We sell benchtop production machines from a catalogue to small electronics assemblers and training workshops. They solder through-hole joints by hand today, and ask us for a benchtop automatic soldering machine.

1. We expect to sell 300 a year at a catalogue price under 9,000 dollars.
2. One operator must be able to load one job while another is being soldered.
3. The iron must cover 500 mm across, 300 mm front to back and 100 mm in height, and turn through 300 degrees. Speeds: 500 mm/s level, 250 mm/s vertical, 300 degrees/s turning.
4. Each job may weigh 10 kg, spread over its holder.
5. The first job is a board of 112 x 250 x 1.6 mm with two 3 mm tooling holes, 45 mm apart across and 240 mm along. It is loaded without tools.
6. Solder is 1 mm wire on 500 g reels, 72 mm in diameter and 53 mm wide.
7. The tip must reach 500 °C, return to a joint within 0.1 mm, press with no more than 7 N, and be cleaned without the operator.
8. Fumes go to the customer's extractor through 60 mm hose. The operator must see the work.
9. Nothing that a motor moves may sweep out past the machine's sides.
10. Supply: 230 V, at most 500 W; air at 5 bar by 8 mm tube.
11. An emergency stop to ISO 13850 must cut motion, heat and air, without restarting by itself. When power goes, the hot tip may drop 2 mm at most.
12. With everything fitted: at most 950 mm wide, 1,050 mm deep, 1,200 mm high and 85 kg.
13. Customers change belts, tips and reels themselves, with hand tools.

We have machining, sheet metal, plastics fabrication, finishing and assembly in house. Regular suppliers do castings, mouldings, extrusions, forgings, springs, gears, rubber, welded frames, circuit boards and standard motion parts.

The designer's answer:

**Two jobs, one iron**

Loading one job while the other is soldered decides the layout. If the bridge moved over fixed jobs, it would carry about 18 kg, and would sweep over the job that is being loaded. A turntable would still need a front-to-back axis. So I fix the bridge, let one head run across it, and give each job its own table on its own 300 mm slide. A table comes forward to be loaded and goes back under the iron.

The saddle sits 118 mm ahead of the fixture's middle. The table can then carry its fixture back past the end of its own bed, which keeps the base short. The price is a moment: 98 N x 118 mm over blocks 55 mm apart is 210 N on a pair of blocks, little for 12 mm profile rails. The fixture's rear end overhangs the table by 234 mm. With 10 kg spread over it (0.3 N/mm, I = 8,000 mm4) it sinks about 0.2 mm. The iron floats, so it follows.

**Drives that the price allows**

At 500 mm/s a screw of 10 mm lead would turn at 3,000 rpm, where a stepper has little torque left. A belt on a 20-tooth pulley of 3 mm pitch moves 60 mm a turn, so the motor runs at 500 rpm. Servos would also do it, but the price aim speaks for steppers without encoders. A 1.2 N m motor at 9.55 mm radius holds 125 N; I count on 60 N at full speed. Less 10 N of friction, that gives a loaded table (13.8 kg) 3.6 m/s², and full speed after 35 mm. The belts are set to 35 N a strand, which puts 70 N on the motor's shaft at rest.

X uses the same motor, pulley and belt section. Its two 15 mm rails lie 50 mm apart on the beam. I take the carriage and head as 6.7 kg, 80 mm ahead of the rails: 66 N x 80 / 50 = 106 N on each rail.

Z has one 15 mm rail with two preloaded blocks and 40 mm a turn. Its motor gives 50 N at speed against a slide of about 17 N. A belt doesn't hold a load by itself, so this motor has a power-off brake: 0.4 N m / 6.37 mm = 63 N. If the brake takes 16 ms to fall in, free fall is ½ x 9.81 x 0.016² = 1.3 mm. The brake's surplus of 46 N then stops 1.7 kg within another 0.5 mm.

The turning axis has a 3:1 belt and two 6001 bearings. A head of 0.8 kg at 60 mm, brought to 300 degrees/s in 0.1 s, asks 0.15 N m; the drive is rated at 0.55.

**Tip, wire and board**

A bought 150 W cartridge and controller are to hold 500 °C. The iron rides on a short rail with 5 mm of float, and its weight and a spring set the press to 5 to 6 N, over small differences in the board's height. For cleaning, a wet sponge cools the tip and must be wetted; air is there already, so a jet blows the tip clean over a waste drawer.

Feeder and reel ride on the carriage. On the frame they would need a much longer tube, and soft 1 mm wire pushes badly through one. The board drops onto two pins with 2.9 mm heads, under a lid with latches. Pallets and lids are phenolic laminate, which draws less heat from the joint than metal.

**The reel that runs out of the hood**

With X on its right buffer the reel reaches x = 443, and the right panel's outer face is at 374. Widening the hood on both sides would use up nearly all of the 950 mm. Instead the right panel has a window, closed from outside by a fixed clear box 100 mm deep. The reel clears its end wall by 27 mm. The left panel has no window, since a hand could reach the head through it. The hood is acrylic on 30 mm profile, at less than half the weight of glass, with two suction funnels for 60 mm hose at the rear.

The hood stands out behind the base. With the rear feet under the base's end, the centre of mass would lie 184 mm ahead of them with both tables back, and a rearward push of 736 x 184 / 911 = 149 N at the roof would tip the machine. So two steel arms of 30 x 10 mm carry the rear feet 150 mm further back. With the arms' own weight, it now takes 750 x 330 / 911 = 272 N. With a 10 kg job on each table, each arm then bears 473 N at 130 mm behind the base, which is 123 MPa in S355, about a third of its yield strength. The feet take up 720 mm of bench from front to back, and the catalogue must say so.

**Making 300 a year**

Side members, beds, saddles, columns and beam are constant in section, so I extrude them in 6063 and mill only seats and openings. Castings would need patterns, and their long faces would still have to be machined. One rail of each pair lies against a milled shoulder, and the carriage aligns the other. Most short pieces are milled or sawn from 6061, sheet is laser cut, and no piece that we make needs a mould.

Each column joint has a round dowel and a diamond pin about 76 mm apart. The diamond takes up 0.12 mm either way, so jig-drilled holes are good enough.

**Wiring, assembly, service**

The electrics stand on the base's floor and are wired from above; a deck slotted round the beds closes them in. The head's motor and sensor cables climb the left column, the heater's comes down from the roof, and all cross in a drag chain on the beam. The stop button's two contacts drive a safety relay, which opens the driver supplies, brake and valve, and the heater's enable. A separate button resets it.

Base and electrics come first, then the table units, beam and columns, Z unit, feeder and head, and last the hood. Each main idler's pin slides out once a set screw is loosened, so a belt is changed without a press.

**Check against the brief**

1. Price: not costed. Parts and labour, guards included, must be added up before release. Steppers, belts, bought rails and extrusions serve it.
2. Loading during work: met by the two tables, though the head passes over the rear end of the left one on its way to the tip cleaner. The controller therefore holds cleaning back until the operator has sent that table in.
3. Travels: met, at 500, 300 and 100 mm and 300 degrees, but for 8 mm of height over the tables and one corner: at the left end of X the tip cleaner stands under the iron, and the full height is missed there. I ask the buyer whether the cleaner may keep that corner, where no job lies. The lowest 8 mm of Z lie below the table's top, which leaves 92 mm for a job and its holder. The head must sit 8 mm higher, or the buyer must say whether 92 mm will do. Speeds: to be tested under load.
4. 10 kg a job: met by the sums above, with 0.2 mm of sag at the fixture's rear.
5. Board: met; it has 0.05 mm of play each way on its pins.
6. Reel: met; the spindle has 53.5 mm between shoulder and collar for its 53 mm, and the wire guides have a 1.6 mm bore.
7. 500 °C: to be tested. Return within 0.1 mm: to be tested; 10 N of friction against 125 N of hold turns a motor back by about 0.09 degrees, or 0.015 mm. Press and cleaning: to be tested.
8. Hose size and view: met. Fume capture: to be tested.
9. Sides: met, with the guard fitted. Doors that are opened by hand do swing out past them.
10. Power: not yet shown. With both supplies at full load and 85% efficient, it is (250 + 150) / 0.85 = 471 W, only 6% under the limit on an assumed efficiency. A 350 W supply for the 24 V would miss it, since the two would deliver 500 W and their losses come on top. Below 80% the limit is missed even with 250 W, so the efficiency of both supplies must be checked. At 24 V the drivers are planned at 9 A and the rest at 1 A, together 240 W, which is close to the supply's limit. The draw in use is to be tested. Air: the regulator takes the 8 mm tube; the ratings of regulator, valve and fittings for 5 bar must be checked.
11. Stop: to be tested. Drop: about 1.8 mm from rest, a thin margin, to be tested on the first machine. It is missed if the drivers are cut in a fast downstroke, where 250 mm/s adds 4 mm before the brake bites. A spring must carry the slide's weight, and a delayed relay path and a capacitor must keep the Z driver live until then. Its 50 N then stop 2 kg (the slide, and 0.3 kg for the motor's rotor) in 1.25 mm; the other 0.75 mm allow 3 ms of reaction, which is to be tested.
12. Size: met as drawn, at 851 mm wide, 917 mm deep with hoses and 1,061 mm high. Mass: estimated at 76.5 kg, to be weighed. Neither includes the light curtain and screens named below, which must fit into the remaining 99, 133 and 139 mm and 8.5 kg; this is to be worked out.
13. Service: met with hand tools. The tip's cartridge plugs in, and a set screw frees the reel's collar, but a table's belt needs the table taken off, the X belt the Z unit, and the turning belt the head's spindle, whose vane pin is knocked out with a punch. The X belt's tension screw is reached only with the feeder guard or right panel off.

Weak spots, all still open:
- This is a fume hood and no full safety guard. Its front is open below the doors, and the doors have no interlock. A hand can reach the head, so the machine must come with a light curtain in front of each table that stops the table and, watched by safety switches on X, keeps the head away. It also needs fixed screens beside and between the tables, and door switches. Layout and cost are to be worked out.
- Without encoders, a lost step shows only at the next homing. A motor that slips does so by at least four steps, or 1.2 mm in X and Y. Encoders on these motors would show it at once, and must be costed.
- The feed tube rubs on the right panel near the end of X, and is a wear part. The tube must be led clear of the panel, or the window's sill lowered.

The model doesn't yet have the guards and switches of the first weak spot, nor the spring, delayed relay path and capacitor that Z needs. All of them hold up its release, and so do the other two weak spots and the buyer's answers on the cleaner's corner and the height.

design.py (build123d, millimetres) builds the pieces and their assembly, and ends with product, the parts list, where each made piece names the folder of its shop programs. Part 1 of 6:

FILE: design.py
"""Benchtop soldering robot: fixed bridge, one turning iron, two tables and a fume hood."""
import math
from functools import cache

from build123d import *


UP, DOWN, LEFT, RIGHT, FRONT, REAR = (0, 0, 1), (0, 0, -1), (-1, 0, 0), (1, 0, 0), (0, -1, 0), (0, 1, 0)
CUT = Mode.SUBTRACT
SIDES = (-1, 1)
PITCH = {3: 0.5, 4: 0.7, 5: 0.8, 6: 1, 8: 1.25}
CORE = {3: 2.5, 4: 3.3, 5: 4.2, 6: 5, 8: 6.8}
CLEAR = {3: 3.4, 4: 4.5, 5: 5.5, 6: 6.6, 8: 9}
HEAD_BORE = {3: 6, 4: 8, 5: 10, 6: 11}
CLINCH_HOLE = {3: 4.2, 4: 5.4}
EDGE_BREAK = 0.25  # on the open cut edges of sheets and profiles too long for the tumbler, which are brushed
PRESS_BORE, SLIP_BORE = {3: 2.98, 4: 3.98, 6: 5.98, 12: 11.98}, {3: 3.02, 4: 4.02, 5: 5.02, 6: 6.02}  # reamed, for ISO 2338 pins and DIN 179 bushes


def pair(half, middle=0):
    return (middle - half, middle + half)


def row(pitch, count, middle=0):
    return tuple(middle + pitch * (k - (count - 1) / 2) for k in range(count))


def grid(xs, ys, zs):
    """Every point with one of these x, y and z."""
    xs, ys, zs = (v if isinstance(v, tuple) else (v,) for v in (xs, ys, zs))
    return [(x, y, z) for x in xs for y in ys for z in zs]


# ---- Base. Heights are from the bench; y = 0 is the hood's front.
BASE_X, BASE_FRONT, BASE_REAR, BASE_LOW, DECK_Z = 310, -222, 365, 20, 135
SHEET = 2
FLOOR_X, FLOOR_LOW, FLOOR_SCREWS = 260, 22, grid(row(200, 3), 0, 36)  # the floor lies in grooves and is screwed to the rear panel
FLOOR_Z = FLOOR_LOW + SHEET
SIDE_W, SLOT_Z, SLOT_LIP = 30, (42, 117), 2.1
TOP_SLOT_X, TOP_SLOT_W, TOP_SLOT_LIP, SQUARE_NUT = 298, 4.5, 1.8, (7, 3.2)
SIDE_PORT_X, SIDE_PORT_Z = 291, (36, 118)
SIDE_HOLE_Y, SIDE_HOLE_Z, SIDE_HOLE_D = -178, 79, 20
CROSS_Y, CROSS_W, CROSS_H, CROSS_BOLT_X, CROSS_BOLT_Y = row(150, 3, 15), 40, 20, 271, pair(10)
LEDGE_Z, CROSS_SINK, DECK_GAP = DECK_Z - CROSS_H, 8.5, 0.5
FLANGE_X, FOOT_Y, SIDE_EARTH_Y, FLANGE_H = 270, (-185, BASE_REAR + 130), 235, 10  # the rear feet stand on arms behind the base
FOOT_ARM_W, FOOT_ARM_T, FOOT_ARM_Y, FOOT_ARM_SCREW_Y = 30, 10, (250, FOOT_Y[1] + 20), (270, BASE_REAR - 20)
DECK_SCREW_X = row(205, 3)
DECK_SCREWS = grid(0, CROSS_Y[1], 0) + grid(DECK_SCREW_X, CROSS_Y[2], 0)
CAP_T, CAP_CHAMFER, CORNER_T, CORNER_SCREW_Z = 8, 1.5, 12, (49, 106)
CONSOLE_X, CONSOLE_WALL, SLOPE, SLOPE_Y, NOSE_Y, FACE_Y = BASE_X - CAP_T, 3, 30, -242, -289, -274
NOSE_Z = DECK_Z - (SLOPE_Y - NOSE_Y) * math.tan(math.radians(SLOPE))
CONSOLE_PORTS = [(-241, 128.5), (-282.5, 92), (-262, 28.5)]
CAP_SCREWS = CONSOLE_PORTS + [(BASE_FRONT - CORNER_T / 2, z) for z in CORNER_SCREW_Z]
DESK = Pos(0, SLOPE_Y, DECK_Z) * Rot(SLOPE, 0, 0) * Pos(0, -29, 0)
BUTTON_X, STOP_X = (*row(48, 3, -159), *row(48, 4, 84), 252), 204
ROCKER_X, ROCKER_CUT, SOCKET_X, SWITCH_Z, SOCKET_SCREWS = (135, 212), (22, 28.7), -216, 51, pair(12.5)
INLET_CUT, INLET_DEEP, ROCKER_DEEP, FAN_T, FAN_FLANGE, VALVE_H = (27.5, 32), 23, 17, 25, 4, 20
INLET_X, FAN_X, REGULATOR_X, GLAND_X, REAR_Z = 225, 130, -135, row(33, 3, -222), 80
FAN_SCREWS = grid(pair(25, FAN_X), 0, pair(25, REAR_Z))
REGULATOR_SCREWS = grid(pair(26, REGULATOR_X), 0, REAR_Z)
SUPPLY_AT, BOARD_AT, VALVE_AT = (160, 60), (-60, -60), (-205, -40)
# Units on the floor: length, width, height and terminals a row, and where they stand
UNIT_SIZES = {"Stop relay": (72, 45, 50, 8), "Distribution block": (48, 22, 14, 5), "Terminal strip": (48, 22, 14, 6), "Earth block": (48, 20, 8, 5), "Mains filter": (48, 44, 26, 3)}
UNIT_AT = {"Stop relay": [(25, 215)], "Distribution block": [(-165, 215), (-70, 215), (20, 300)], "Terminal strip": [(200, 225)], "Earth block": [(125, 300)], "Mains filter": [(216, 300)]}
DRIVER_X, DRIVER_Y, DRIVER_H, DRIVER_EARS, UNIT_EAR = row(52, 6, -85), 110, 56, pair(56), 6
BOARD_L, BOARD_W, BOARD_T, BOARD_Z = 160, 100, 1.6, FLOOR_LOW + 12
BOARD_HOLES, SUPPLY_HOLES, VALVE_HOLES = grid(pair(75), pair(45), 0) + grid(0, pair(34), 0), grid(pair(25), pair(75), 0), grid(pair(17.5), 9, 0)
BOARD_PLUGS = {"drivers": grid(row(20, 6), 44, 0), "sensors": grid(row(20, 6), -44, 0), "buttons": grid(-74, (-26, -2), 0), "pendant": grid(-74, 24, 0),
               **{name: grid(74, -y, 0) for name, y in zip(("power", "stop", "valve", "brake", "alarm"), row(13, 5, -6.5))}}
POWER_PINS, STOP_PINS, PENDANT_PINS = row(3.96, 2), row(3, 2), row(2, 4)  # JST VH, Molex Micro-Fit and JST PH
SUPPLY_SCREWS, INLET_TABS, ROCKER_TABS, TAB_L = grid(row(9.5, 9), -99, 18), [(0, -10, 0), *grid(pair(7), -3, 0)], grid(pair(5.5), (0, 10), 0), 9
REAR_EARTH, CONSOLE_EARTH, DECK_EARTH = [(180, 0, 75)], [(165, -236, FLOOR_LOW)], [(0, 285, 0)]  # masked against the powder
CLIP_T, CLIP_REACH = 1.2, 8  # P-clips: band, and from the cable's side to the screw
FLOOR_CLIPS, REAR_CLIPS = grid((-160, -205), -122, 0) + grid(91, (150, -150), 0), grid((110, -110), 251, 0)
MAINS_CLIPS, CROSS_CLIP_X = grid(248, (150, 10, -130), 0), -236
LEAD_HOLE, LOOM_HOLE = 13, 22  # the leads' plugs pass them, and split grommets line them
UNIT_SCREWS = (grid(DRIVER_X, tuple(DRIVER_Y + y for y in DRIVER_EARS), 0)
               + [p for name, places in UNIT_AT.items() for x, y in places for p in grid(pair(UNIT_SIZES[name][0] / 2 + UNIT_EAR, x), y, 0)])
FLOOR_NUTS = UNIT_SCREWS + FLOOR_CLIPS + REAR_CLIPS + MAINS_CLIPS

# ---- Standard motion parts
NEMA = {23: dict(side=56.4, holes=47.14, pilot=38.1, shaft=8, reach=21), 17: dict(side=42.3, holes=31, pilot=22, shaft=5, reach=24)}
RAIL = {12: dict(high=8, pitch=25, top=13, gap=3, wide=27, long=34.7, along=15, across=20, deep=3.5),
        15: dict(high=10, pitch=40, top=16, gap=4, wide=32, long=42, along=20, across=25, deep=4)}
RAIL_SINK, RAIL_SHOULDER, RAIL_PLAY = 4.5, 2, 0.5  # one rail of a pair lies against a milled shoulder, and its carriage aligns the other
OVERRUN, MOTOR_SOCKET = 3, 4  # from each end of a working travel to its buffer; how far a motor's socket stands out
BELT = {3: dict(back=0.8, land=0.38, tooth=1.15, flange=23), 2: dict(back=0.38, land=0.25, tooth=0.7, flange=16)}
TEETH, BELT_W, BELT_Z, PULLEY_W = 20, 15, 13, 18.7
R_TEETH, R_BELT_L, R_BELT_W = 60, 172, 9
PULLEY = {"Axis pulley": dict(pitch=3, bore=8, hub=7.5), "Z pulley": dict(pitch=2, bore=5, hub=5.5), "R motor pulley": dict(pitch=2, bore=5, hub=6, width=13),
          "R pulley": dict(pitch=2, bore=8, hub=8.5, width=11, teeth=R_TEETH)}
CLAMP_W, CLAMP_SCREWS = 24, pair(9.25, BELT_Z)
FORK_W, FORK_H, FORK_GAP, FORK_BACK, FORK_LOCK, FORK_LOCK_Y = 20, 28, pair(10, BELT_Z), (12.5, 21.5), 17, pair(6.5)
FORK_NOSE, FORK_TOE, FORK_SOLE, FORK_SLOTS, PIN_D, PIN_LOCK_Z = -6.5, 35, 5, grid(28.5, FORK_LOCK_Y, 0), 5, (FORK_GAP[1] + FORK_H) / 2
SENSOR_HOLES, FLAG_HOLES = grid(pair(3.5), 10.5, 0), grid((6, 12), 0, 0)
SENSOR_W, SENSOR_Y, SENSOR_BEAM = 12.4, (-3, 15), 10  # the light crosses the slot this far above the sensor's base


def pitch_radius(pitch, teeth=TEETH):
    return teeth * pitch / (2 * math.pi)


def belt_back(pitch):
    return pitch_radius(pitch) + BELT[pitch]["back"]


def frame(origin, x_way, z_way):
    return Location(Plane(origin=origin, x_dir=x_way, z_dir=z_way))


def within(place, points):
    """Points given in a frame, as seen from outside it."""
    return [tuple((place * Pos(*p)).position) for p in points]


def shifted(points, x=0, y=0, z=0):
    return [(a + x, b + y, c + z) for a, b, c in points]


def motor_holes(size, z=0):
    return grid(pair(NEMA[size]["holes"] / 2), pair(NEMA[size]["holes"] / 2), z)


def rail_holes(size, length, z=0):
    return grid(row(RAIL[size]["pitch"], int((length - 12) // RAIL[size]["pitch"]) + 1), 0, z)


def block_holes(size, above=0):
    return grid(pair(RAIL[size]["along"] / 2), pair(RAIL[size]["across"] / 2), RAIL[size]["top"] + above)


# ---- Y units, each from its middle line on the deck
Y_X, Y_TRAVEL = pair(126), 300
BED_W, BED_H, BED_FLOOR, BED_PAD, BED_ENDS, BED_BOLT_X = 114, 25, 6, 8, (-224, 250), pair(16.5)
END_T, END_H, END_BOLTS, END_SCREWS = 8, 27, grid(pair(45), 0, 5), grid(pair(53.5), 0, 21)
COVER_W, COVER_TOP, COVER_T, COVER_LIP, COVER_ENDS = 140, 41, 3, 8, (-219, 256)
POST_H, COVER_BAR_Y = COVER_TOP - COVER_LIP - BED_PAD, (-213, 243)
SADDLE_Y, SADDLE_L, SADDLE_W, SADDLE_WEB, SADDLE_TOP, SADDLE_BOLTS = -152, 90, 161, 36.5, 43, grid(pair(76), pair(30), 0)
Y_RAIL_X, Y_SPAN, SADDLE_GRIP = pair(36), 399, 11
Y_RAIL_L, Y_SHOULDER_X = 410, Y_RAIL_X[1] + RAIL_PLAY + 12 / 2
BED_PAD_X, SADDLE_CHANNEL_X, SADDLE_SEAT_X, SADDLE_LAND_X = 28, 20, pair(RAIL[12]["wide"] / 2, Y_RAIL_X[1]), 71.5
Y_RAILS = [frame((x, SADDLE_Y + Y_TRAVEL / 2, BED_PAD), REAR, UP) for x in Y_RAIL_X]
Y_BLOCKS = [frame(p, REAR, UP) for p in grid(Y_RAIL_X, pair((SADDLE_L - RAIL[12]["long"]) / 2), BED_PAD)]
Y_BUFFER_D, Y_BUFFER_H, STUD_L = 15, 8, 10
Y_BUFFERS = grid(Y_RAIL_X[0], pair((Y_TRAVEL + SADDLE_L) / 2 + OVERRUN + Y_BUFFER_H, SADDLE_Y + Y_TRAVEL / 2), 24)
Y_POSTS = grid(Y_RAIL_X, COVER_BAR_Y, BED_PAD)
Y_DRIVE = frame((0, -188, BED_FLOOR), REAR, UP)
Y_FLAG, Y_SENSOR = frame((Y_RAIL_X[1], SADDLE_L / 2, 25), LEFT, REAR), Pos(Y_RAIL_X[1], 207, BED_PAD)
Y_ANCHOR_T, Y_LEAD = 7, (19.5, 212)
Y_ANCHOR_SCREWS = grid(belt_back(3) + Y_ANCHOR_T / 2, pair(9), 0)

# ---- Fixtures, each from its middle on the table's top
FIXTURE_Y, FIXTURE_W, FIXTURE_L, PLATE_T, TABLE_L = -34, 180, 348, 10, 114
FIXTURE_BOLTS, FIXTURE_DOWELS = grid(pair(50), (-140, -75), 0), grid(pair(30), -108, 0)
NEST, NEST_WALL, NEST_H = 40, 8, 15
NEST_SCREWS, NEST_DOWELS = (grid(NEST_WALL / 2, along, 0) + grid(along, NEST_WALL / 2, 0) for along in ((12, 32), 22))
NESTS = [Pos(sx * FIXTURE_W / 2, sy * FIXTURE_L / 2, PLATE_T) * Rot(0, 0, 90 * k) for k, (sx, sy) in enumerate([(-1, -1), (1, -1), (1, 1), (-1, 1)])]
PALLET_W, PALLET_L, PALLET_T, LID_T, LID_STEP, LID_FIELD = 163, 331, 14, 5, 3, 1.5
WORK_W, WORK_L, LID_DOWELS = 112, 250, [(-40, -150, 0), (40, 150, 0)]
# The pallet stands on four legs: a round and a diamond pin, which locate it, and two feet. Their pattern seats it one way only
PALLET_PINS, PALLET_FEET = (grid(x, (-150, 135), 0) for x in pair(70))
LEG_L, BUSH_BORE, BUSH_D, LEAD_IN, LEAD_IN_ANGLE = 9, 8, 12, 2, 30
WORK_PINS, LID_PADS, PAD_D, PAD_T, PAD_SQUEEZE = [(-30, -120, 0), (15, 120, 0)], grid(pair(52), pair(90), 0), 8, 2, 0.3
TOOLING_D, TOOLING_HEAD, TOOLING_L = 2.9, 2, 12  # the heads of the board's two pins are 0.1 under its 3 mm tooling holes
BAR_X, BAR_W, BAR_H, BAR_L, BAR_SCREW_Y = pair(66), 12, 13, 314, row(100, 4)
LATCHES, LATCH_SCREWS, LATCH_PIN = [Rot(0, 0, a) * Pos(0, -PALLET_L / 2, 0) for a in (0, 180)], grid(pair(15), 0, 7), (0, -6, 6)

# ---- Bridge, from the columns' front at the beam's mid height
BRIDGE_Y, BEAM_Z, BEAM_H, X_TRAVEL = 212, 516, 92, 500
X_HOME = -X_TRAVEL / 2
COLUMN_W, COLUMN_D, COLUMN_WALL, COLUMN_BOLT_Y, COLUMN_PORT_X = 30, 90, 6, (15, 75), (10, 21)
BEAM_PORTS, X_SEAT, X_RAIL_Z, X_RAIL_L, X_SPAN = grid(0, (31, 80), pair(38)), 16, pair(25), 618, 561
COLUMN_DOWELS, BEAM_DOWELS, COLUMN_CLIPS = [(0, 30, 28), (0, 60, 98)], grid(0, 22, pair(38)), grid(-22, COLUMN_D, (130, 285, 440, 530))
# Each joint of a column has a diamond pin below and a round dowel above; the diamond takes up 0.12 each way of their holes' distance
COLUMN_JOINTS, COLUMN_PIN_L = (COLUMN_DOWELS, shifted(BEAM_DOWELS, z=BEAM_Z)), 12
DIAMOND_D, DIAMOND_LAND, DIAMOND_W, DIAMOND_SHANK, DIAMOND_DEEP = 5.98, 0.8, 4.5, 4, 7  # its head is caught between the column and its hole's floor
X_CHANNEL_Z, X_SHOULDER_Z = 16, X_RAIL_Z[1] + RAIL_PLAY + 15 / 2
X_RAILS = [frame((0, X_SEAT, z), RIGHT, FRONT) for z in X_RAIL_Z]
CARRIAGE_L, CARRIAGE_WEB, CARRIAGE_D, CARRIAGE_BOLTS = 104, 8, 22, grid(pair(32), 0, pair(39))
X_BLOCKS = [frame(p, RIGHT, FRONT) for p in grid(pair((CARRIAGE_L - RAIL[15]["long"]) / 2), X_SEAT, X_RAIL_Z)]
X_DRIVE = frame((-280, 41, 3), RIGHT, FRONT)
X_TENSION_Y, X_BUFFER_Y, X_BUFFER_H = X_DRIVE.position.Y - BELT_Z, 7, 8
CARRIAGE_DOWELS, STOP_BAR_W, STOP_BAR_SCREWS = [(-12, 0, -38.5), (12, 0, 38.5)], 12, grid(pair(31), 0, 0)
X_FLAG, X_SENSOR = frame((-CARRIAGE_L / 2, -4, -4.5), UP, LEFT), frame((-314, 0, -4.5), UP, FRONT)
X_ANCHOR_T = 5
X_ANCHOR_SCREWS = grid(pair(5), 0, X_DRIVE.position.Z - belt_back(3) - 4)
X_COVER_Y, X_CAP_T, X_COVER_PORTS, X_CAP_SCREW_X, X_CAP_SCREW_Z = -17, 10, grid(0, -12.5, pair(16)), 333, pair(24)
# The drag chain's ends are two bend radii apart in height; at the end of X its lower run still lifts off ahead of the right column's cap
CHAIN_PITCH, CHAIN_BEND, CHAIN_LINKS, CHAIN_LYING, CHAIN_H, CHAIN_SEAT = 24, 36, 19, 3.5, 17, 9.5
CHAIN_START = (-34, 236, BEAM_Z + BEAM_H / 2 + CHAIN_SEAT)
CHAIN_SCREWS, BEAM_CLIPS = grid(-24, pair(7), -CHAIN_SEAT), grid((-195, -125), 39, BEAM_H / 2)


def chain_heading(link, travel=0):
    """The bend rolls on by one link for two pitches of X travel."""
    return min(max(CHAIN_BEND * (link + 1 - CHAIN_LYING - travel / (2 * CHAIN_PITCH)), 0), 180)


CHAIN_PINS = [CHAIN_START]
for link in range(CHAIN_LINKS):
    CHAIN_PINS += within(Pos(*CHAIN_PINS[-1]) * Rot(0, -chain_heading(link), 0), [(CHAIN_PITCH, 0, 0)])

# ---- Z unit, from the middle of its plate's front face at the cover's lower edge
Z_LOW, Z_RANGE, Z_PLATE_T = 460, (-75, 25), 8
Z_UNIT = Pos(X_HOME, BRIDGE_Y - CARRIAGE_D - Z_PLATE_T, Z_LOW)
Z_COVER_W, Z_COVER_D, Z_COVER_H, Z_COVER_T, Z_COVER_R, Z_COVER_SCREW_Z = 108, 125, 294, 1.5, 4.5, (40, 135, 230)
Z_PLATE_W, Z_TOP_T, Z_TOP_SCREWS = Z_COVER_W - 2 * Z_COVER_T, 6, grid((-36, 4), Z_PLATE_T / 2, 0)
CHEEK_T, CHEEK_D, CHEEK_LAP, CHEEK_SCREW_Z = 6, 52, 12, (36, 76, 233)
Z_RAIL_L, Z_RAIL_Z, Z_SPAN, Z_CLAMP_Z, Z_CABLE_HOLE = 194, 109, 180, 210, (-33, 0, 186)
Z_RAIL, Z_BLOCKS = frame((0, 0, Z_RAIL_Z), UP, FRONT), [frame((0, 0, z), UP, FRONT) for z in (112, 156)]
SLEEVE_D, SLEEVE_H, Z_CLIP = 10, 10, (-30.5, 0, 40)
Z_STOPS = [(13, 0, at.position.Z + end + side * (OVERRUN + (RAIL[15]["long"] + SLEEVE_D) / 2)) for at, end, side in zip(Z_BLOCKS, Z_RANGE, SIDES)]
Z_DRIVE, Z_SEAT_T, Z_ANCHOR_T, TENSION_X = frame((32, 0, 260), DOWN, FRONT), 4, 4, 42
SLIDE_X, SLIDE_FRONT, SLIDE_TOP = Z_DRIVE.position.X - belt_back(2) - Z_ANCHOR_T, -25, 190
Z_ANCHOR_SCREWS = grid(SLIDE_X, -20.5, (178, 186))
SPACER_T = 3  # it lifts the Z sensor's light to the flag, which passes over the rail
Z_FLAG, Z_SENSOR = frame((-6, -19, SLIDE_TOP), LEFT, UP), frame((-6, 0, 226), RIGHT, FRONT)
R_Y, R_W, R_HOUSING_Z, R_BEARING_Z, R_BELT_Z, R_MOTOR_Z, R_BRACKET_T = -47, 42, (5, 41), (5, 29), 57, 72, 8
R_HOUSING_SCREWS, R_BRACKET_SCREWS = grid(pair(17.5), SLIDE_FRONT, (19, 34)), grid(pair(14), SLIDE_FRONT, R_MOTOR_Z - R_BRACKET_T / 2)
R_SHAFT_D, R_NECK_D, R_NECK_Z, R_FLAT_Z, R_FLAT_Y, R_SEAT_D, RETAINER_T = 12, 8, 43, (44, 52), -3.5, 28, 3
R_DISC_Z, VANE_T, R_PIN_Z, R_STOP = (73, 87), 1.5, 76, (0, 11, 0)  # the vane's cross pin meets the stop pin at 161 degrees each way
R_SENSOR = frame((0, SLIDE_FRONT, R_DISC_Z[1] - VANE_T / 2), UP, FRONT)
R_RUNS = R_BELT_L - math.pi * (pitch_radius(2) + pitch_radius(2, R_TEETH))
R_SPAN = (R_RUNS + math.sqrt(R_RUNS ** 2 - 8 * (pitch_radius(2, R_TEETH) - pitch_radius(2)) ** 2)) / 4

# ---- Head, from the R axis at the underside of the iron's ring
HEAD_Z, FLOAT, SLIT = 327, 5, 1.5
HUB_Z, HUB_LEFT, HUB_RIGHT, HUB_Y, HUB_SCREW_Y, TILT_T = (57, 81), -36, 11, (-12, 20), 13, 6
HUB_MID, HUB_PIN_L = sum(HUB_Z) / 2, 20  # a shoulder screw through hub and shaft sets the head's height and angle
TILT_FIXINGS, TILT_PIVOT_Z, TILT_RADIUS = grid(HUB_LEFT, (-4, 12), HUB_MID), 45, 24
TILT_SCREWS = grid(HUB_LEFT, 0, (TILT_PIVOT_Z, TILT_PIVOT_Z - TILT_RADIUS))
SLIDER_Z, SLIDER_Y, LUG_Z, SPRING_X, SPRING_Z, HOLDER_SCREW_Z = (6, 46), (-20, -10), (11, 36), 16.5, (21, 41), (22, 32)
ARM_Z, ARM_Y, ARM_WALL, FLOAT_RAIL_L = LUG_Z[1] + FLOAT, (-8, 10), 7, 42
FLOAT_RAIL, FLOAT_BLOCK = (frame((-8, SLIDER_Y[1], z), UP, REAR) for z in (27.5, 30))
IRON_X, IRON_Y, TIP_Z, HOLDER_D, HOLDER_H, SPIGOT_D, BARREL_D, IRON_LOCK_Z = -8, -35, -72, 37, 60, 28, 16, 36
RING_D, RING_T, EAR_L, EAR_W, EAR_ANGLE, EAR_SCREW = 54, 6, 37, 14, -36, 32
SWIVEL_W, SWIVEL_ARM, SWIVEL_END, ROD_D, ROD_X, ROD_CLAMP_Z, NEEDLE_ANGLE, NEEDLE_POINT = 10, 9, 8, 5, 26, 30, 52, (-2, IRON_Y, -65.5)
ELEMENT_D, ELEMENT_Z, IRON_SOCKET_Z, IRON_TOP = 5, (11, 30), (62, 69), 86

# ---- Feeder, from its motor's axis on the body's outer face
FEEDER_AT, FEEDER_Y, FEEDER_H, FEEDER_T, FEEDER_W = (169, -14.5, 176), (-32.5, 22.5), 80, 6, 66
FEEDER_POSTS, WIRE_SENSOR_H = grid(-59, 0, (-13, 20)), 12
FEEDER_PLATE_T, FEEDER_PLATE_SCREWS, FEEDER_SCREW_Z = 6, grid((16, 38), Z_PLATE_T, (120, 200)), pair(30)
WHEEL_D, WIRE_X, WIRE_Y, LEVER_T, LEVER_PIVOT_Z, PINCH_Z, PINCH_Y = 14, 12.5, -7.4, 10, 24, -15, (-22, -12)
WIRE_D, ROLLER_GROOVE, GROOVE_W, ROLLER_BORE, PIVOT_BORE, GUIDE_SEAT, GUIDE_HEAD = 1, 13.2, 1.5, 10.04, 4.02, 6.5, 8
PINCH_M, PINCH_THREAD, PINCH_NECK, PINCH_HEAD_D, PINCH_HEAD_Z = 6, (-11.5, -2), 4.6, 10, (3, 8)
SPOOL_AT, SPOOL_D, SPOOL_L, SPINDLE_D, SPINDLE_L, COLLAR_AT = (154, Z_PLATE_T, 264), 72, 53, 12, 68, 55.5
SHELF_SCREWS, SHELF_T, FEEDER_LEAD_X = grid((30, 48), Z_PLATE_T + FEEDER_PLATE_T, 152), 3, 112

# ---- Tip cleaner, from the middle of its front edge on its plate
CLEANER_AT, CLEANER_W, CLEANER_L, CLEANER_H, CLEANER_T, DRAWER_H = (-248, 95), 52, 102, 82, 10, 24
CLEANER_PLATE_T, CLEANER_FIXINGS, BAFFLE_SCREW = 5, grid(-TOP_SLOT_X - CLEANER_AT[0], pair(31, CLEANER_L / 2), 0), (-CLEANER_W / 2, 64, 46)
KNOB_AT = (-CLEANER_W / 2, 16, DRAWER_H / 2)
CLEANER_ENDS, DRAWER_L, MAGNETS = (CLEANER_T / 2, CLEANER_L - CLEANER_T / 2), 81, grid(0, pair(24), 0)
CLEANER_BOLTS, CLEANER_SCREW_Z, AIR_X, AIR_Z = grid((-21, 15), CLEANER_ENDS, 0), (30, 67), -9, 10
JET_X, JET_Z, JET_T, JET_CLAMP_Z = 4, 72, 9, 46

# ---- Hood
HOOD_X, HOOD_D, HOOD_LOW, HOOD_H, PROFILE, PANEL_T, DOOR_T = 375, 495, 167, 740, 30, 4, 5
HOOD_TOP, HOOD_MID, POST_X, POST_Y = HOOD_LOW + HOOD_H, HOOD_D / 2, HOOD_X - PROFILE / 2, (PROFILE / 2, HOOD_D - PROFILE / 2)
RAIL_Z, OPEN_Z = (HOOD_LOW + PROFILE / 2, HOOD_TOP - PROFILE / 2), (HOOD_LOW + PROFILE, HOOD_TOP - PROFILE)
OPEN_X, OPEN_Y = HOOD_X - PROFILE, (PROFILE, HOOD_D - PROFILE)
BLOCK_HALF, BLOCK_HOLE, BLOCK_FOOT = 10, 12, 3
SIDE_BLOCKS = ([((0, y, z), way) for z, way in zip(OPEN_Z, (UP, DOWN)) for y in row(150, 3, HOOD_MID)]
               + [((0, y, z), way) for y, way in zip(OPEN_Y, (REAR, FRONT)) for z in row(216, 4, sum(OPEN_Z) / 2)])
REAR_BLOCKS = [((x, 0, OPEN_Z[0]), UP) for x in row(192, 4)] + [((s * OPEN_X, 0, z), (-s, 0, 0)) for s in SIDES for z in (344, 490)]
WINDOW_Y, WINDOW_Z = (96, 296), (520, 835)  # in the right panel only, with a finger's room ahead of the spool's spindle
# The feeder guard shuts the right window from outside. Its floor lies under the sill, clear of the feed tube
GUARD_D, GUARD_LAP, GUARD_R, GUARD_FLANGE, GUARD_SEAM, GUARD_RELIEF = 100, 8, PANEL_T, 28, 0.5, PANEL_T / 2
GUARD_W, GUARD_H = WINDOW_Y[1] - WINDOW_Y[0] + 2 * PANEL_T, WINDOW_Z[1] - WINDOW_Z[0] + 2 * (GUARD_LAP + PANEL_T)
GUARD_SEAT, GUARD_SCREWS = frame((PANEL_T, sum(WINDOW_Y) / 2, sum(WINDOW_Z) / 2), REAR, RIGHT), grid(pair(GUARD_W / 2 + 16), row(130, 3), 0)
GUARD_TAB_X, GUARD_TAB_W, GUARD_TAB_LEAD, GUARD_TAB_PLAY = pair(60), 20, 1, 0.6
SEAM_Y = 198  # the right panel is slit from its window down
SPLICE_Y, SPLICE_Z, SPLICE_SCREWS = {-1: 335, 1: 69}, 502, pair(20)
DOOR_TOP, DOOR_LOW, DOOR_X, HINGE_X = 874, {-1: 483, 1: 527}, (2, 343), 346
HINGE_Z, HINGE_T, HINGE_HOLE_X, HINGE_HOLE_Z = {-1: (540, 818), 1: (582, 818)}, 4, 14, pair(12)
HANDLE_X, HANDLE_Z, HANDLE_CUT, CATCH_X, STRIKE_Z, STRIKE_T, STRIKE_SCREWS, CATCH_EARS = 50, 673, (33, 80), 55, 858, 4, pair(12), pair(19)
FUNNEL_X, FUNNEL_Z, NECK_D, FUNNEL_SCREWS, HOSE_D, HOSE_BEND, HOSE_LEAN = pair(143), 398, 60, grid(pair(28), pair(28), 0), 68, 55, 20
ROOF_SCREWS, ROOF_HOLE = grid(pair(250), POST_Y, 0) + grid(pair(POST_X), pair(130, HOOD_MID), 0), (-320, 400, 0)
BRACKET_LEG, BRACKET_T, BRACKET_SCREW_Y, BRACKET_SCREW_Z = 35, 5, pair(25), -22
CONTROLLER_AT, CONTROLLER_W, CONTROLLER_D, CONTROLLER_H = (-274, 60), 108, 170, 150
CONTROLLER_SOCKETS = grid(row(24, 4), CONTROLLER_D, 115)


# ================================================================ Features
def facing(points, way):
    """A place at each point, with its z along way."""
    return [frame(p, REAR if abs(way[0]) > 0.9 else RIGHT, way) for p in points]


def block(xs, ys, zs, mode=Mode.ADD):
    with Locations((sum(xs) / 2, sum(ys) / 2, sum(zs) / 2)):
        Box(abs(xs[1] - xs[0]), abs(ys[1] - ys[0]), abs(zs[1] - zs[0]), mode=mode)


def bosses(points, way, d, height):
    with Locations(*facing(points, way)):
        Cylinder(d / 2, height, align=(Align.CENTER, Align.CENTER, Align.MIN))


def holes(points, way, d, depth):
    """Plain holes in the face that looks along way."""
    with Locations(*facing(points, way)):
        Cylinder(d / 2, depth, align=(Align.CENTER, Align.CENTER, Align.MAX), mode=CUT)


def tapped(points, way, m, depth, blind=True):
    holes(points, way, m, depth)
    if blind:
        holes(points, way, CORE[m], depth + 2 * PITCH[m])


def counterbored(points, way, m, depth, sink):
    holes(points, way, CLEAR[m], depth)
    holes(points, way, HEAD_BORE[m], sink)


def countersunk(points, way, m, depth):
    """For ISO 10642 heads."""
    holes(points, way, CLEAR[m], depth)
    with Locations(*facing(points, way)):
        Cone(m / 2, 1.12 * m, 0.62 * m, align=(Align.CENTER, Align.CENTER, Align.MAX), mode=CUT)


def deburred(points, way, d, depth):
    """Holes that a finger meets, with a broken rim."""
    holes(points, way, d, depth)
    with Locations(*facing(points, way)):
        Cone(d / 2 - EDGE_BREAK, d / 2 + EDGE_BREAK, 2 * EDGE_BREAK, align=(Align.CENTER, Align.CENTER, Align.MAX), mode=CUT)


def pockets(places, length, width, radius, depth):
    with BuildSketch(*places, mode=Mode.PRIVATE) as sketch:
        if 2 * radius < width:
            RectangleRounded(length, width, radius)
        else:
            SlotOverall(length, width)
    extrude(sketch.sketch, amount=-depth, mode=CUT)


def end_edges(part, axis):
    """The outlines of the two outermost faces along this axis."""
    ends = part.faces().filter_by(axis).sort_by(axis)
    return [edge for face in (ends[0], ends[-1]) for edge in face.outer_wire().edges()]


def turned(*profile):
    """Revolves corners (radius, z) about z."""
    with BuildSketch(Plane.XZ, mode=Mode.PRIVATE) as sketch:
        Polygon(*profile, align=None)
    revolve(sketch.sketch, Axis.Z)


def across_y(y):
    """A sketch plane of x and z at y; it extrudes toward the front."""
    return Plane.XZ.offset(-y)


def patch(xs, ys, mode=Mode.ADD, radius=0):
    with Locations((sum(xs) / 2, sum(ys) / 2)):
        size = abs(xs[1] - xs[0]), abs(ys[1] - ys[0])
        RectangleRounded(*size, radius, mode=mode) if radius else Rectangle(*size, mode=mode)


def screw_ports(points, m, angle):
    """C-shaped channels in a profile's section, open by 67 degrees toward this angle."""
    with Locations(*[Pos(*p) * Rot(0, 0, angle) for p in points]):
        Circle(CORE[m] / 2, mode=CUT)
        Rectangle(1.25 * m, 0.55 * CORE[m], align=(Align.MIN, Align.CENTER), mode=CUT)


def flange(corner, inward, rising, width, height, t, radius):
    """A square bend and its leg. corner: the middle of the outer corner line; inward: along the base; rising: along the leg."""
    plane = Plane(origin=corner, x_dir=inward, z_dir=Vector(inward).cross(Vector(rising)))
    outer = radius + t
    with BuildSketch(plane, mode=Mode.PRIVATE) as sketch:
        with Locations((outer, outer)):
            Circle(outer)
            Circle(radius, mode=CUT)
        patch((0, outer), (0, outer), Mode.INTERSECT)
        patch((0, t), (outer, height))
    extrude(sketch.sketch, amount=width / 2, both=True)


def drive_seat(drive, size, wall):
    """For the NEMA pilot."""
    holes([tuple(drive.position)], tuple(drive.z_axis.direction), NEMA[size]["pilot"] + 0.1, wall)


def tension_slots(places, depth):
    """They give a belt's idler 2.3 each way."""
    pockets(places, 8, CLEAR[3], CLEAR[3] / 2, depth)


ORIGIN = [(0, 0, 0)]


# ================================================================ Base
def side_member(side):
    """Extruded, with two slots 8 outside and a small one on top, a ledge for the cross members and a grooved flange for the floor. x = 0 is its outer face."""
    def inward(*distances):
        return tuple(-side * s for s in distances)
    port = inward(BASE_X - SIDE_PORT_X)
    groove, top = BASE_X - FLOOR_X - 1, BASE_LOW + FLANGE_H
    outline = [(0, BASE_LOW), (55, BASE_LOW), (55, FLOOR_LOW), (groove, FLOOR_LOW), (groove, FLOOR_Z + 0.8), (55, FLOOR_Z + 0.8), (55, top), (SIDE_W, top),
               (SIDE_W, LEDGE_Z - 8), (48, LEDGE_Z - 8), (48, LEDGE_Z), (SIDE_W, LEDGE_Z),
               (SIDE_W, DECK_Z - SHEET), (24, DECK_Z - SHEET), (24, DECK_Z), (7, DECK_Z), (0, DECK_Z - 7)]
    with BuildPart() as member:
        with BuildSketch(across_y(BASE_REAR)):
            Polygon(*[(-side * s, z) for s, z in outline], align=None)
            for heights in ((24, 31.5), (40.5, 113.5), (122.5, 127.5)):
                patch(inward(10.5, 27), heights, CUT, 1)
            patch(inward(3, 20), (53.5, 105.5), CUT, 1)
            for z in SLOT_Z:
                patch(inward(0, SLOT_LIP), pair(4.1, z), CUT)
                patch(inward(SLOT_LIP, 7.5), pair(8.25, z), CUT)
            patch(inward(*pair(TOP_SLOT_W / 2, BASE_X - TOP_SLOT_X)), (DECK_Z - TOP_SLOT_LIP, DECK_Z), CUT)
            patch(inward(*pair(4, BASE_X - TOP_SLOT_X)), (DECK_Z - 5.6, DECK_Z - TOP_SLOT_LIP), CUT)  # for M4 square nuts
            for z, angle in zip(SIDE_PORT_Z, (90, -90)):
                screw_ports([(*port, z)], 5, angle)
        extrude(amount=BASE_REAR - BASE_FRONT)
        chamfer(end_edges(member, Axis.Y), EDGE_BREAK)
        for y, way in ((BASE_FRONT, FRONT), (BASE_REAR, REAR)):
            tapped(grid(port, y, SIDE_PORT_Z), way, 5, 16, blind=False)
        tapped([(*inward(BASE_X - CROSS_BOLT_X), y + d, LEDGE_Z) for y in CROSS_Y for d in CROSS_BOLT_Y], UP, 6, 8, blind=False)
        tapped(grid(inward(BASE_X - FLANGE_X), FOOT_Y[0], BASE_LOW), DOWN, 8, FLANGE_H, blind=False)
        tapped(grid(inward(BASE_X - FLANGE_X), FOOT_ARM_SCREW_Y, BASE_LOW), DOWN, 5, FLANGE_H, blind=False)
        holes(grid(inward(BASE_X - FLANGE_X), SIDE_EARTH_Y, BASE_LOW), DOWN, CLEAR[4], FLANGE_H)
        for pin, depth in zip(shifted(COLUMN_DOWELS, y=BRIDGE_Y), (DIAMOND_DEEP, 12)):
            holes([pin], (side, 0, 0), SLIP_BORE[6], depth)
        if side < 0:
            holes([(0, SIDE_HOLE_Y, SIDE_HOLE_Z)], LEFT, SIDE_HOLE_D, 3)
    return member.part


def make_left_side():
    return side_member(-1)


def make_right_side():
    return side_member(1)


def make_cross_member():
    """The Y beds stand on its two pads; the deck lies between them."""
    with BuildPart() as member:
        block(pair(BASE_X - SIDE_W - 0.5), pair(CROSS_W / 2), (0, CROSS_H - SHEET))
        for x in Y_X:
            block(pair(BED_W / 2, x), pair(CROSS_W / 2), (0, CROSS_H))
        counterbored(grid(pair(CROSS_BOLT_X), CROSS_BOLT_Y, CROSS_H), UP, 6, CROSS_H, CROSS_SINK)
        tapped([(x + d, 0, CROSS_H) for x in Y_X for d in BED_BOLT_X], UP, 5, 15)
        tapped(grid(DECK_SCREW_X, 0, CROSS_H - SHEET), UP, 4, 10)
        tapped([(CROSS_CLIP_X, 0, 0)], DOWN, 4, 8)
    return member.part


def make_foot_arm():
    """Lies under a side member and carries a rear foot behind the base, so that the machine doesn't tip to the rear."""
    with BuildPart() as arm:
        block(pair(FOOT_ARM_W / 2), FOOT_ARM_Y, (-FOOT_ARM_T, 0))
        countersunk(grid(0, FOOT_ARM_SCREW_Y, -FOOT_ARM_T), DOWN, 5, FOOT_ARM_T)
        tapped(grid(0, FOOT_Y[1], -FOOT_ARM_T), DOWN, 8, FOOT_ARM_T, blind=False)
    return arm.part


def make_floor():
    front = BASE_FRONT + 1
    with BuildPart() as floor:
        block(pair(FLOOR_X), (front + 2 * SHEET, BASE_REAR - 2 * SHEET), (0, SHEET))
        flange((0, front, 0), REAR, UP, 2 * FLOOR_X - 16, 14, SHEET, SHEET)
        flange((0, BASE_REAR, 0), FRONT, UP, 2 * FLOOR_X - 16, 22, SHEET, SHEET)
        pockets(facing(grid(row(60, 3, -110), row(9, 6, -160), SHEET), UP), 50, 4, 2, SHEET)  # air enters here, and crosses the drivers to the fan
        underside = floor.faces().sort_by(Axis.Z)[0]
        chamfer(underside.edges() - underside.outer_wire().edges().filter_by(Axis.X), EDGE_BREAK)
        holes(shifted(SUPPLY_HOLES, *SUPPLY_AT), DOWN, CLEAR[4], SHEET)
        holes(shifted(BOARD_HOLES, *BOARD_AT) + shifted(VALVE_HOLES, *VALVE_AT), DOWN, CLINCH_HOLE[3], SHEET)
        holes(FLOOR_NUTS, DOWN, CLINCH_HOLE[4], SHEET)
        holes(shifted(FLOOR_SCREWS, 0, BASE_REAR, -FLOOR_LOW), REAR, CLINCH_HOLE[4], SHEET)
    return floor.part


def make_deck():
    """The lid over the electrics. It is slotted round the Y beds, so that it comes off to the rear and leaves them in place."""
    with BuildPart() as deck:
        block(pair(BASE_X - 24.3), (BASE_FRONT + 0.3, BASE_REAR - 0.3), (-SHEET, 0))
        for x in Y_X:
            block(pair(BED_W / 2 + DECK_GAP, x), (BASE_FRONT, BED_ENDS[1] + END_T + DECK_GAP), (-SHEET, 0), CUT)
        chamfer(end_edges(deck, Axis.Z), EDGE_BREAK)
        holes(DECK_SCREWS + DECK_EARTH, UP, CLEAR[4], SHEET)
        holes(shifted([(AIR_X, CLEANER_T / 2, 0)], *CLEANER_AT), UP, 11, SHEET)
    return deck.part


def make_rear_panel():
    with BuildPart() as panel:
        with BuildSketch(across_y(SHEET)) as face:
            patch(pair(BASE_X), (BASE_LOW + 0.5, DECK_Z))  # clear of the foot arms
            chamfer(face.vertices().group_by(Axis.Y)[-1], 7)
            patch(pair(INLET_CUT[0] / 2, INLET_X), pair(INLET_CUT[1] / 2, REAR_Z), CUT)  # IEC 60320 C14 inlet with fuse
            with Locations((FAN_X, REAR_Z)):
                for radius, count in ((8, 6), (16, 12), (24, 18)):
                    with PolarLocations(radius, count):
                        Circle(2.75, mode=CUT)
        extrude(amount=SHEET)
        chamfer(end_edges(panel, Axis.Y), EDGE_BREAK)
        chamfer(panel.edges().filter_by(GeomType.CIRCLE).group_by(Axis.Y)[-1], EDGE_BREAK)  # the fan's grille
        holes(grid(pair(SIDE_PORT_X), 0, SIDE_PORT_Z), FRONT, CLEAR[5], SHEET)
        holes(FAN_SCREWS + REGULATOR_SCREWS + FLOOR_SCREWS + REAR_EARTH, FRONT, CLEAR[4], SHEET)
        holes(grid(GLAND_X, 0, REAR_Z), FRONT, 20.4, SHEET)
        holes(grid(REGULATOR_X, 0, REAR_Z), FRONT, 12, SHEET)
    return panel.part


def make_corner_block():
    with BuildPart() as corner:
        block(pair(CONSOLE_X - SIDE_PORT_X), (-CORNER_T, 0), (28, 126))
        holes(grid(0, 0, SIDE_PORT_Z), REAR, CLEAR[5], CORNER_T)
        for side in SIDES:
            tapped(grid(side * (CONSOLE_X - SIDE_PORT_X), -CORNER_T / 2, CORNER_SCREW_Z), (side, 0, 0), 4, 7.5)
    return corner.part


CONSOLE_OUTLINE = [(BASE_FRONT, DECK_Z), (SLOPE_Y, DECK_Z), (NOSE_Y, NOSE_Z), (NOSE_Y, 83), (FACE_Y, 70), (FACE_Y, 30), (FACE_Y + 8, FLOOR_LOW), (BASE_FRONT, FLOOR_LOW)]


def make_console():
    with BuildSketch() as room:
        Polygon((0, DECK_Z), *CONSOLE_OUTLINE[1:-1], (0, FLOOR_LOW), align=None)
        offset(amount=-CONSOLE_WALL, kind=Kind.INTERSECTION)
    with BuildPart() as console:
        with BuildSketch(Plane.YZ) as section:
            Polygon(*CONSOLE_OUTLINE, align=None)
            fillet(section.vertices().group_by(Axis.X)[0], 5)
            add(room.sketch, mode=CUT)
            with Locations(*CONSOLE_PORTS):
                Circle(4.2)
            for port, angle in zip(CONSOLE_PORTS, (-75, 0, 90)):
                screw_ports([port], 4, angle)
        extrude(amount=CONSOLE_X, both=True)
        for side in SIDES:
            tapped([(side * CONSOLE_X, y, z) for y, z in CONSOLE_PORTS], (side, 0, 0), 4, 12, blind=False)
        holes(CONSOLE_EARTH, DOWN, CLEAR[4], CONSOLE_WALL)
        normal = tuple(DESK.z_axis.direction)
        holes(within(DESK, grid(BUTTON_X, 0, 0)), normal, 19.2, CONSOLE_WALL)
        holes(within(DESK, grid(STOP_X, 0, 0)), normal, 22.3, CONSOLE_WALL)  # IEC 60947-5-1, 22 mm
        pockets(facing(grid(ROCKER_X, FACE_Y, SWITCH_Z), FRONT), *ROCKER_CUT, 1.6, CONSOLE_WALL)
        for x in ROCKER_X:  # corner reliefs under the rockers' rims
            holes(grid(pair(ROCKER_CUT[0] / 2 - 1.1, x), FACE_Y, pair(ROCKER_CUT[1] / 2 - 1.1, SWITCH_Z)), FRONT, 3.2, CONSOLE_WALL)
        pockets(facing(grid(SOCKET_X, FACE_Y, SWITCH_Z), FRONT), 19.6, 11.4, 2, CONSOLE_WALL)  # D-sub DE-9
        tapped(shifted(grid(SOCKET_SCREWS, FACE_Y, SWITCH_Z), SOCKET_X), FRONT, 3, CONSOLE_WALL, blind=False)
    return console.part


def console_cap(side):
    """Stands 1.5 proud of the console; x = 0 is the face that meets it."""
    with BuildPart() as cap:
        with BuildSketch(Plane.YZ) as outline:
            Polygon(*CONSOLE_OUTLINE, align=None)
            offset(amount=1.5, kind=Kind.INTERSECTION)
            patch((BASE_FRONT, 0), (0, 2 * DECK_Z), CUT)
            fillet([v for v in outline.vertices() if v.X < BASE_FRONT - 1], 6)
        extrude(amount=side * CAP_T)
        chamfer(cap.faces().sort_by(Axis.X)[-1 if side > 0 else 0].edges(), CAP_CHAMFER)
        counterbored([(side * CAP_T, y, z) for y, z in CAP_SCREWS], (side, 0, 0), 4, CAP_T, 2)
    return cap.part


def make_left_cap():
    return console_cap(-1)


def make_right_cap():
    return console_cap(1)


def make_motion_board():
    with BuildPart() as board:
        block(pair(BOARD_L / 2), pair(BOARD_W / 2), (0, BOARD_T))
        holes(BOARD_HOLES, DOWN, 3.2, BOARD_T)
    return board.part

# ================================================================ Shared by the belt drives
def idler_fork(toed):
    """A screw draws it back. In Y and Z two screws lock its slotted toe; in X they come from behind, through the beam."""
    with BuildPart() as fork:
        block((FORK_NOSE, FORK_BACK[1]), pair(FORK_W / 2), (0, FORK_H))
        block((FORK_NOSE, FORK_BACK[0]), pair(FORK_W / 2), FORK_GAP, CUT)
        holes(ORIGIN, DOWN, SLIP_BORE[PIN_D], FORK_H)  # the pin slides in by hand, down to the fork's seat, and a set screw locks it
        tapped([(FORK_NOSE, 0, PIN_LOCK_Z)], LEFT, 3, -FORK_NOSE, blind=False)
        tapped([(FORK_BACK[1], 0, BELT_Z)], RIGHT, 4, FORK_BACK[1] - FORK_BACK[0], blind=False)
        if toed:
            block((FORK_BACK[1], FORK_TOE), pair(FORK_W / 2), (0, FORK_SOLE))
            tension_slots(facing(FORK_SLOTS, DOWN), FORK_SOLE)
        else:
            tapped(grid(FORK_LOCK, FORK_LOCK_Y, 0), DOWN, 3, 7.5)
    return fork.part


def make_idler_fork():
    return idler_fork(True)


def make_x_idler_fork():
    return idler_fork(False)


def make_home_flag():
    with BuildPart() as flag:
        block((3, 16), (-8, 4), (0, 1))
        block((1.5, 3), (-8, -2), (0, 1))
        flange((-0.5, -5, 0), RIGHT, UP, 6, 16, 1, 1)
        holes(FLAG_HOLES, DOWN, CLEAR[3], 1)
    return flag.part


def make_sensor_spacer():
    with BuildPart() as spacer:
        with BuildSketch():
            patch(pair(8), (SENSOR_Y[0], SENSOR_Y[1] + 1), radius=1.5)
        extrude(amount=SPACER_T)
        holes(SENSOR_HOLES, DOWN, CLEAR[3], SPACER_T)
    return spacer.part


# ================================================================ Y units
def make_y_bed():
    half, step = BED_W / 2, BED_PAD + RAIL_SHOULDER
    with BuildPart() as bed:
        with BuildSketch(across_y(BED_ENDS[1])):
            Polygon((0, 0), (half, 0), (half, BED_H), (50.5, BED_H), (50.5, step), (Y_SHOULDER_X, step), (Y_SHOULDER_X, BED_PAD), (BED_PAD_X, BED_PAD),
                    (BED_PAD_X, BED_FLOOR), (0, BED_FLOOR), align=None)
            mirror(about=Plane.YZ)
            patch((-Y_SHOULDER_X, RAIL_PLAY - Y_SHOULDER_X), (BED_PAD, step))  # the left rail's datum
        extrude(amount=BED_ENDS[1] - BED_ENDS[0])
        drive_seat(Y_DRIVE, 23, BED_FLOOR)
        tapped(within(Y_DRIVE, shifted(FORK_SLOTS, Y_SPAN)), UP, 3, BED_FLOOR, blind=False)
        tapped(within(Y_DRIVE, motor_holes(23)), UP, 4, BED_FLOOR, blind=False)
        countersunk(grid(BED_BOLT_X, CROSS_Y, BED_FLOOR), UP, 5, BED_FLOOR)
        tapped([p for rail in Y_RAILS for p in within(rail, rail_holes(12, Y_RAIL_L))] + Y_POSTS[2:] + within(Y_SENSOR, SENSOR_HOLES), UP, 3, BED_PAD, blind=False)
        countersunk(shifted(Y_POSTS[:2], z=-BED_PAD), DOWN, 4, BED_PAD)
        holes([(*Y_LEAD, 0)], DOWN, LEAD_HOLE, BED_FLOOR)  # the sensor's lead
        for y, way in zip(BED_ENDS, (FRONT, REAR)):
            tapped(shifted(END_BOLTS, y=y), way, 4, 10)
            tapped(shifted(END_SCREWS, y=y), way, 3, 9)
    return bed.part


def end_plate(rear):
    with BuildPart() as plate:
        block(pair(BED_W / 2), (-END_T, 0), (0, END_H))
        chamfer(plate.edges().filter_by(Axis.Y).group_by(Axis.Z)[-1], 1)
        counterbored(shifted(END_BOLTS, y=-END_T), FRONT, 4, END_T, END_T / 2)
        holes(END_SCREWS, REAR, CLEAR[3], END_T)
        if rear:
            holes([(0, 0, BED_FLOOR + BELT_Z)], REAR, CLEAR[4], END_T)  # belt tension screw
    return plate.part


def make_y_front_plate():
    return end_plate(False)


def make_y_rear_plate():
    return end_plate(True)


def y_stop(end):
    """Backed by the end plate, it takes the buffer's push; it also carries the cover."""
    x, face, _ = Y_BUFFERS[end]
    with BuildPart() as stop:
        block(pair(6, x), (BED_ENDS[end], face), (BED_PAD, BED_PAD + POST_H))
        tapped([Y_BUFFERS[end]], (REAR, FRONT)[end], 4, STUD_L + 1)
        tapped([Y_POSTS[end]], DOWN, 4, 9.5)
        tapped(shifted([Y_POSTS[end]], z=POST_H), UP, 3, 5)
    return stop.part


def make_y_front_stop():
    return y_stop(0)


def make_y_rear_stop():
    return y_stop(1)


def make_y_cover():
    with BuildPart() as cover:
        with BuildSketch(across_y(COVER_ENDS[1])) as section:
            patch(pair(COVER_W / 2), (-COVER_LIP, 0))
            fillet(section.vertices().group_by(Axis.Y)[-1], 1.5)
            patch(pair(COVER_W / 2 - COVER_T), (-COVER_LIP, -COVER_T), CUT)
        extrude(amount=COVER_ENDS[1] - COVER_ENDS[0])
        chamfer(end_edges(cover, Axis.Y), EDGE_BREAK)
        countersunk(shifted(Y_POSTS, z=-BED_PAD), UP, 3, COVER_T)
    return cover.part


def make_cover_bar():
    """Closes the cover's end and rests on a post and a stop."""
    with BuildPart() as bar:
        block(pair(COVER_W / 2 - COVER_T - 0.5), pair(COVER_BAR_Y[0] - COVER_ENDS[0]), (0, COVER_LIP - COVER_T))
        holes(grid(Y_RAIL_X, 0, 0), DOWN, CLEAR[3], COVER_LIP)
    return bar.part


def make_saddle():
    """Sits on four blocks and reaches out between the bed's walls and the cover's lips."""
    half, seat, roof = SADDLE_W / 2, BED_PAD + RAIL[12]["top"], BED_FLOOR + BELT_Z + CLAMP_W / 2
    inner, (datum, outer), land = SADDLE_CHANNEL_X, SADDLE_SEAT_X, SADDLE_LAND_X
    with BuildPart() as saddle:
        with BuildSketch(Plane.XZ):
            Polygon((0, roof), (inner, roof), (inner, seat), (outer, seat), (outer, 26), (land, 26), (land, 11), (half, 11), (half, SADDLE_TOP), (land, SADDLE_TOP),
                    (land, 32), (65, 32), (60.5, SADDLE_WEB), (0, SADDLE_WEB), align=None)
            mirror(about=Plane.YZ)
            patch((-datum, -inner), (seat - RAIL_SHOULDER, seat))  # the left blocks' datum
        extrude(amount=SADDLE_L / 2, both=True)
        counterbored([p for at in Y_BLOCKS for p in within(at, block_holes(12, SADDLE_WEB - seat))], UP, 3, SADDLE_WEB - seat, SADDLE_WEB - seat - SADDLE_GRIP)
        countersunk(shifted(Y_ANCHOR_SCREWS, z=SADDLE_WEB), UP, 4, SADDLE_WEB - roof)
        tapped(shifted(SADDLE_BOLTS, z=SADDLE_TOP), UP, 5, 14)
        tapped(within(Y_FLAG, FLAG_HOLES), REAR, 3, 5)
    return saddle.part


def make_y_anchor():
    with BuildPart() as anchor:
        block((0, Y_ANCHOR_T), pair(14), pair(CLAMP_W / 2, BELT_Z))
        holes(grid(0, 0, CLAMP_SCREWS), LEFT, CLEAR[3], Y_ANCHOR_T)
        tapped(shifted(Y_ANCHOR_SCREWS, x=-belt_back(3), z=BELT_Z + CLAMP_W / 2), UP, 4, 8)
    return anchor.part


# ================================================================ Tables and fixtures
def make_table():
    with BuildPart() as table:
        block(pair(FIXTURE_W / 2), (-FIXTURE_L / 2, TABLE_L - FIXTURE_L / 2), (-PLATE_T, 0))
        counterbored(shifted(SADDLE_BOLTS, y=SADDLE_Y - FIXTURE_Y), UP, 5, PLATE_T, 5.5)
        tapped(FIXTURE_BOLTS, UP, 5, PLATE_T, blind=False)
        holes(FIXTURE_DOWELS, UP, PRESS_BORE[6], PLATE_T)
    return table.part


def make_fixture_base():
    with BuildPart() as base:
        with BuildSketch():
            Rectangle(FIXTURE_W, FIXTURE_L)
            with GridLocations(1, FIXTURE_L, 1, 2):  # room for the latches
                RectangleRounded(FIXTURE_W - 2 * NEST, 20, 6, mode=CUT)
        extrude(amount=PLATE_T)
        pockets([Pos(0, 50, PLATE_T)], 120, 190, 10, 6)  # lightens the overhang
        counterbored(shifted(FIXTURE_BOLTS, z=PLATE_T), UP, 5, PLATE_T, 5.5)
        holes(FIXTURE_DOWELS, DOWN, SLIP_BORE[6], PLATE_T)
        holes(PALLET_PINS, DOWN, PRESS_BORE[BUSH_D], PLATE_T)
        holes(PALLET_FEET, DOWN, 9, PLATE_T)
        holes([p for nest in NESTS for p in within(nest, NEST_DOWELS)], UP, PRESS_BORE[3], PLATE_T)
        tapped([p for nest in NESTS for p in within(nest, NEST_SCREWS)], UP, 3, PLATE_T, blind=False)
    return base.part


def make_fixture_corner():
    with BuildPart() as corner:
        with BuildSketch():
            patch((0, NEST), (0, NEST))
            patch((NEST_WALL, 2 * NEST), (NEST_WALL, 2 * NEST), CUT, 4.5)
        extrude(amount=NEST_H)
        counterbored(shifted(NEST_SCREWS, z=NEST_H), UP, 3, NEST_H, 3.2)
        holes(NEST_DOWELS, DOWN, SLIP_BORE[3], NEST_H)
    return corner.part
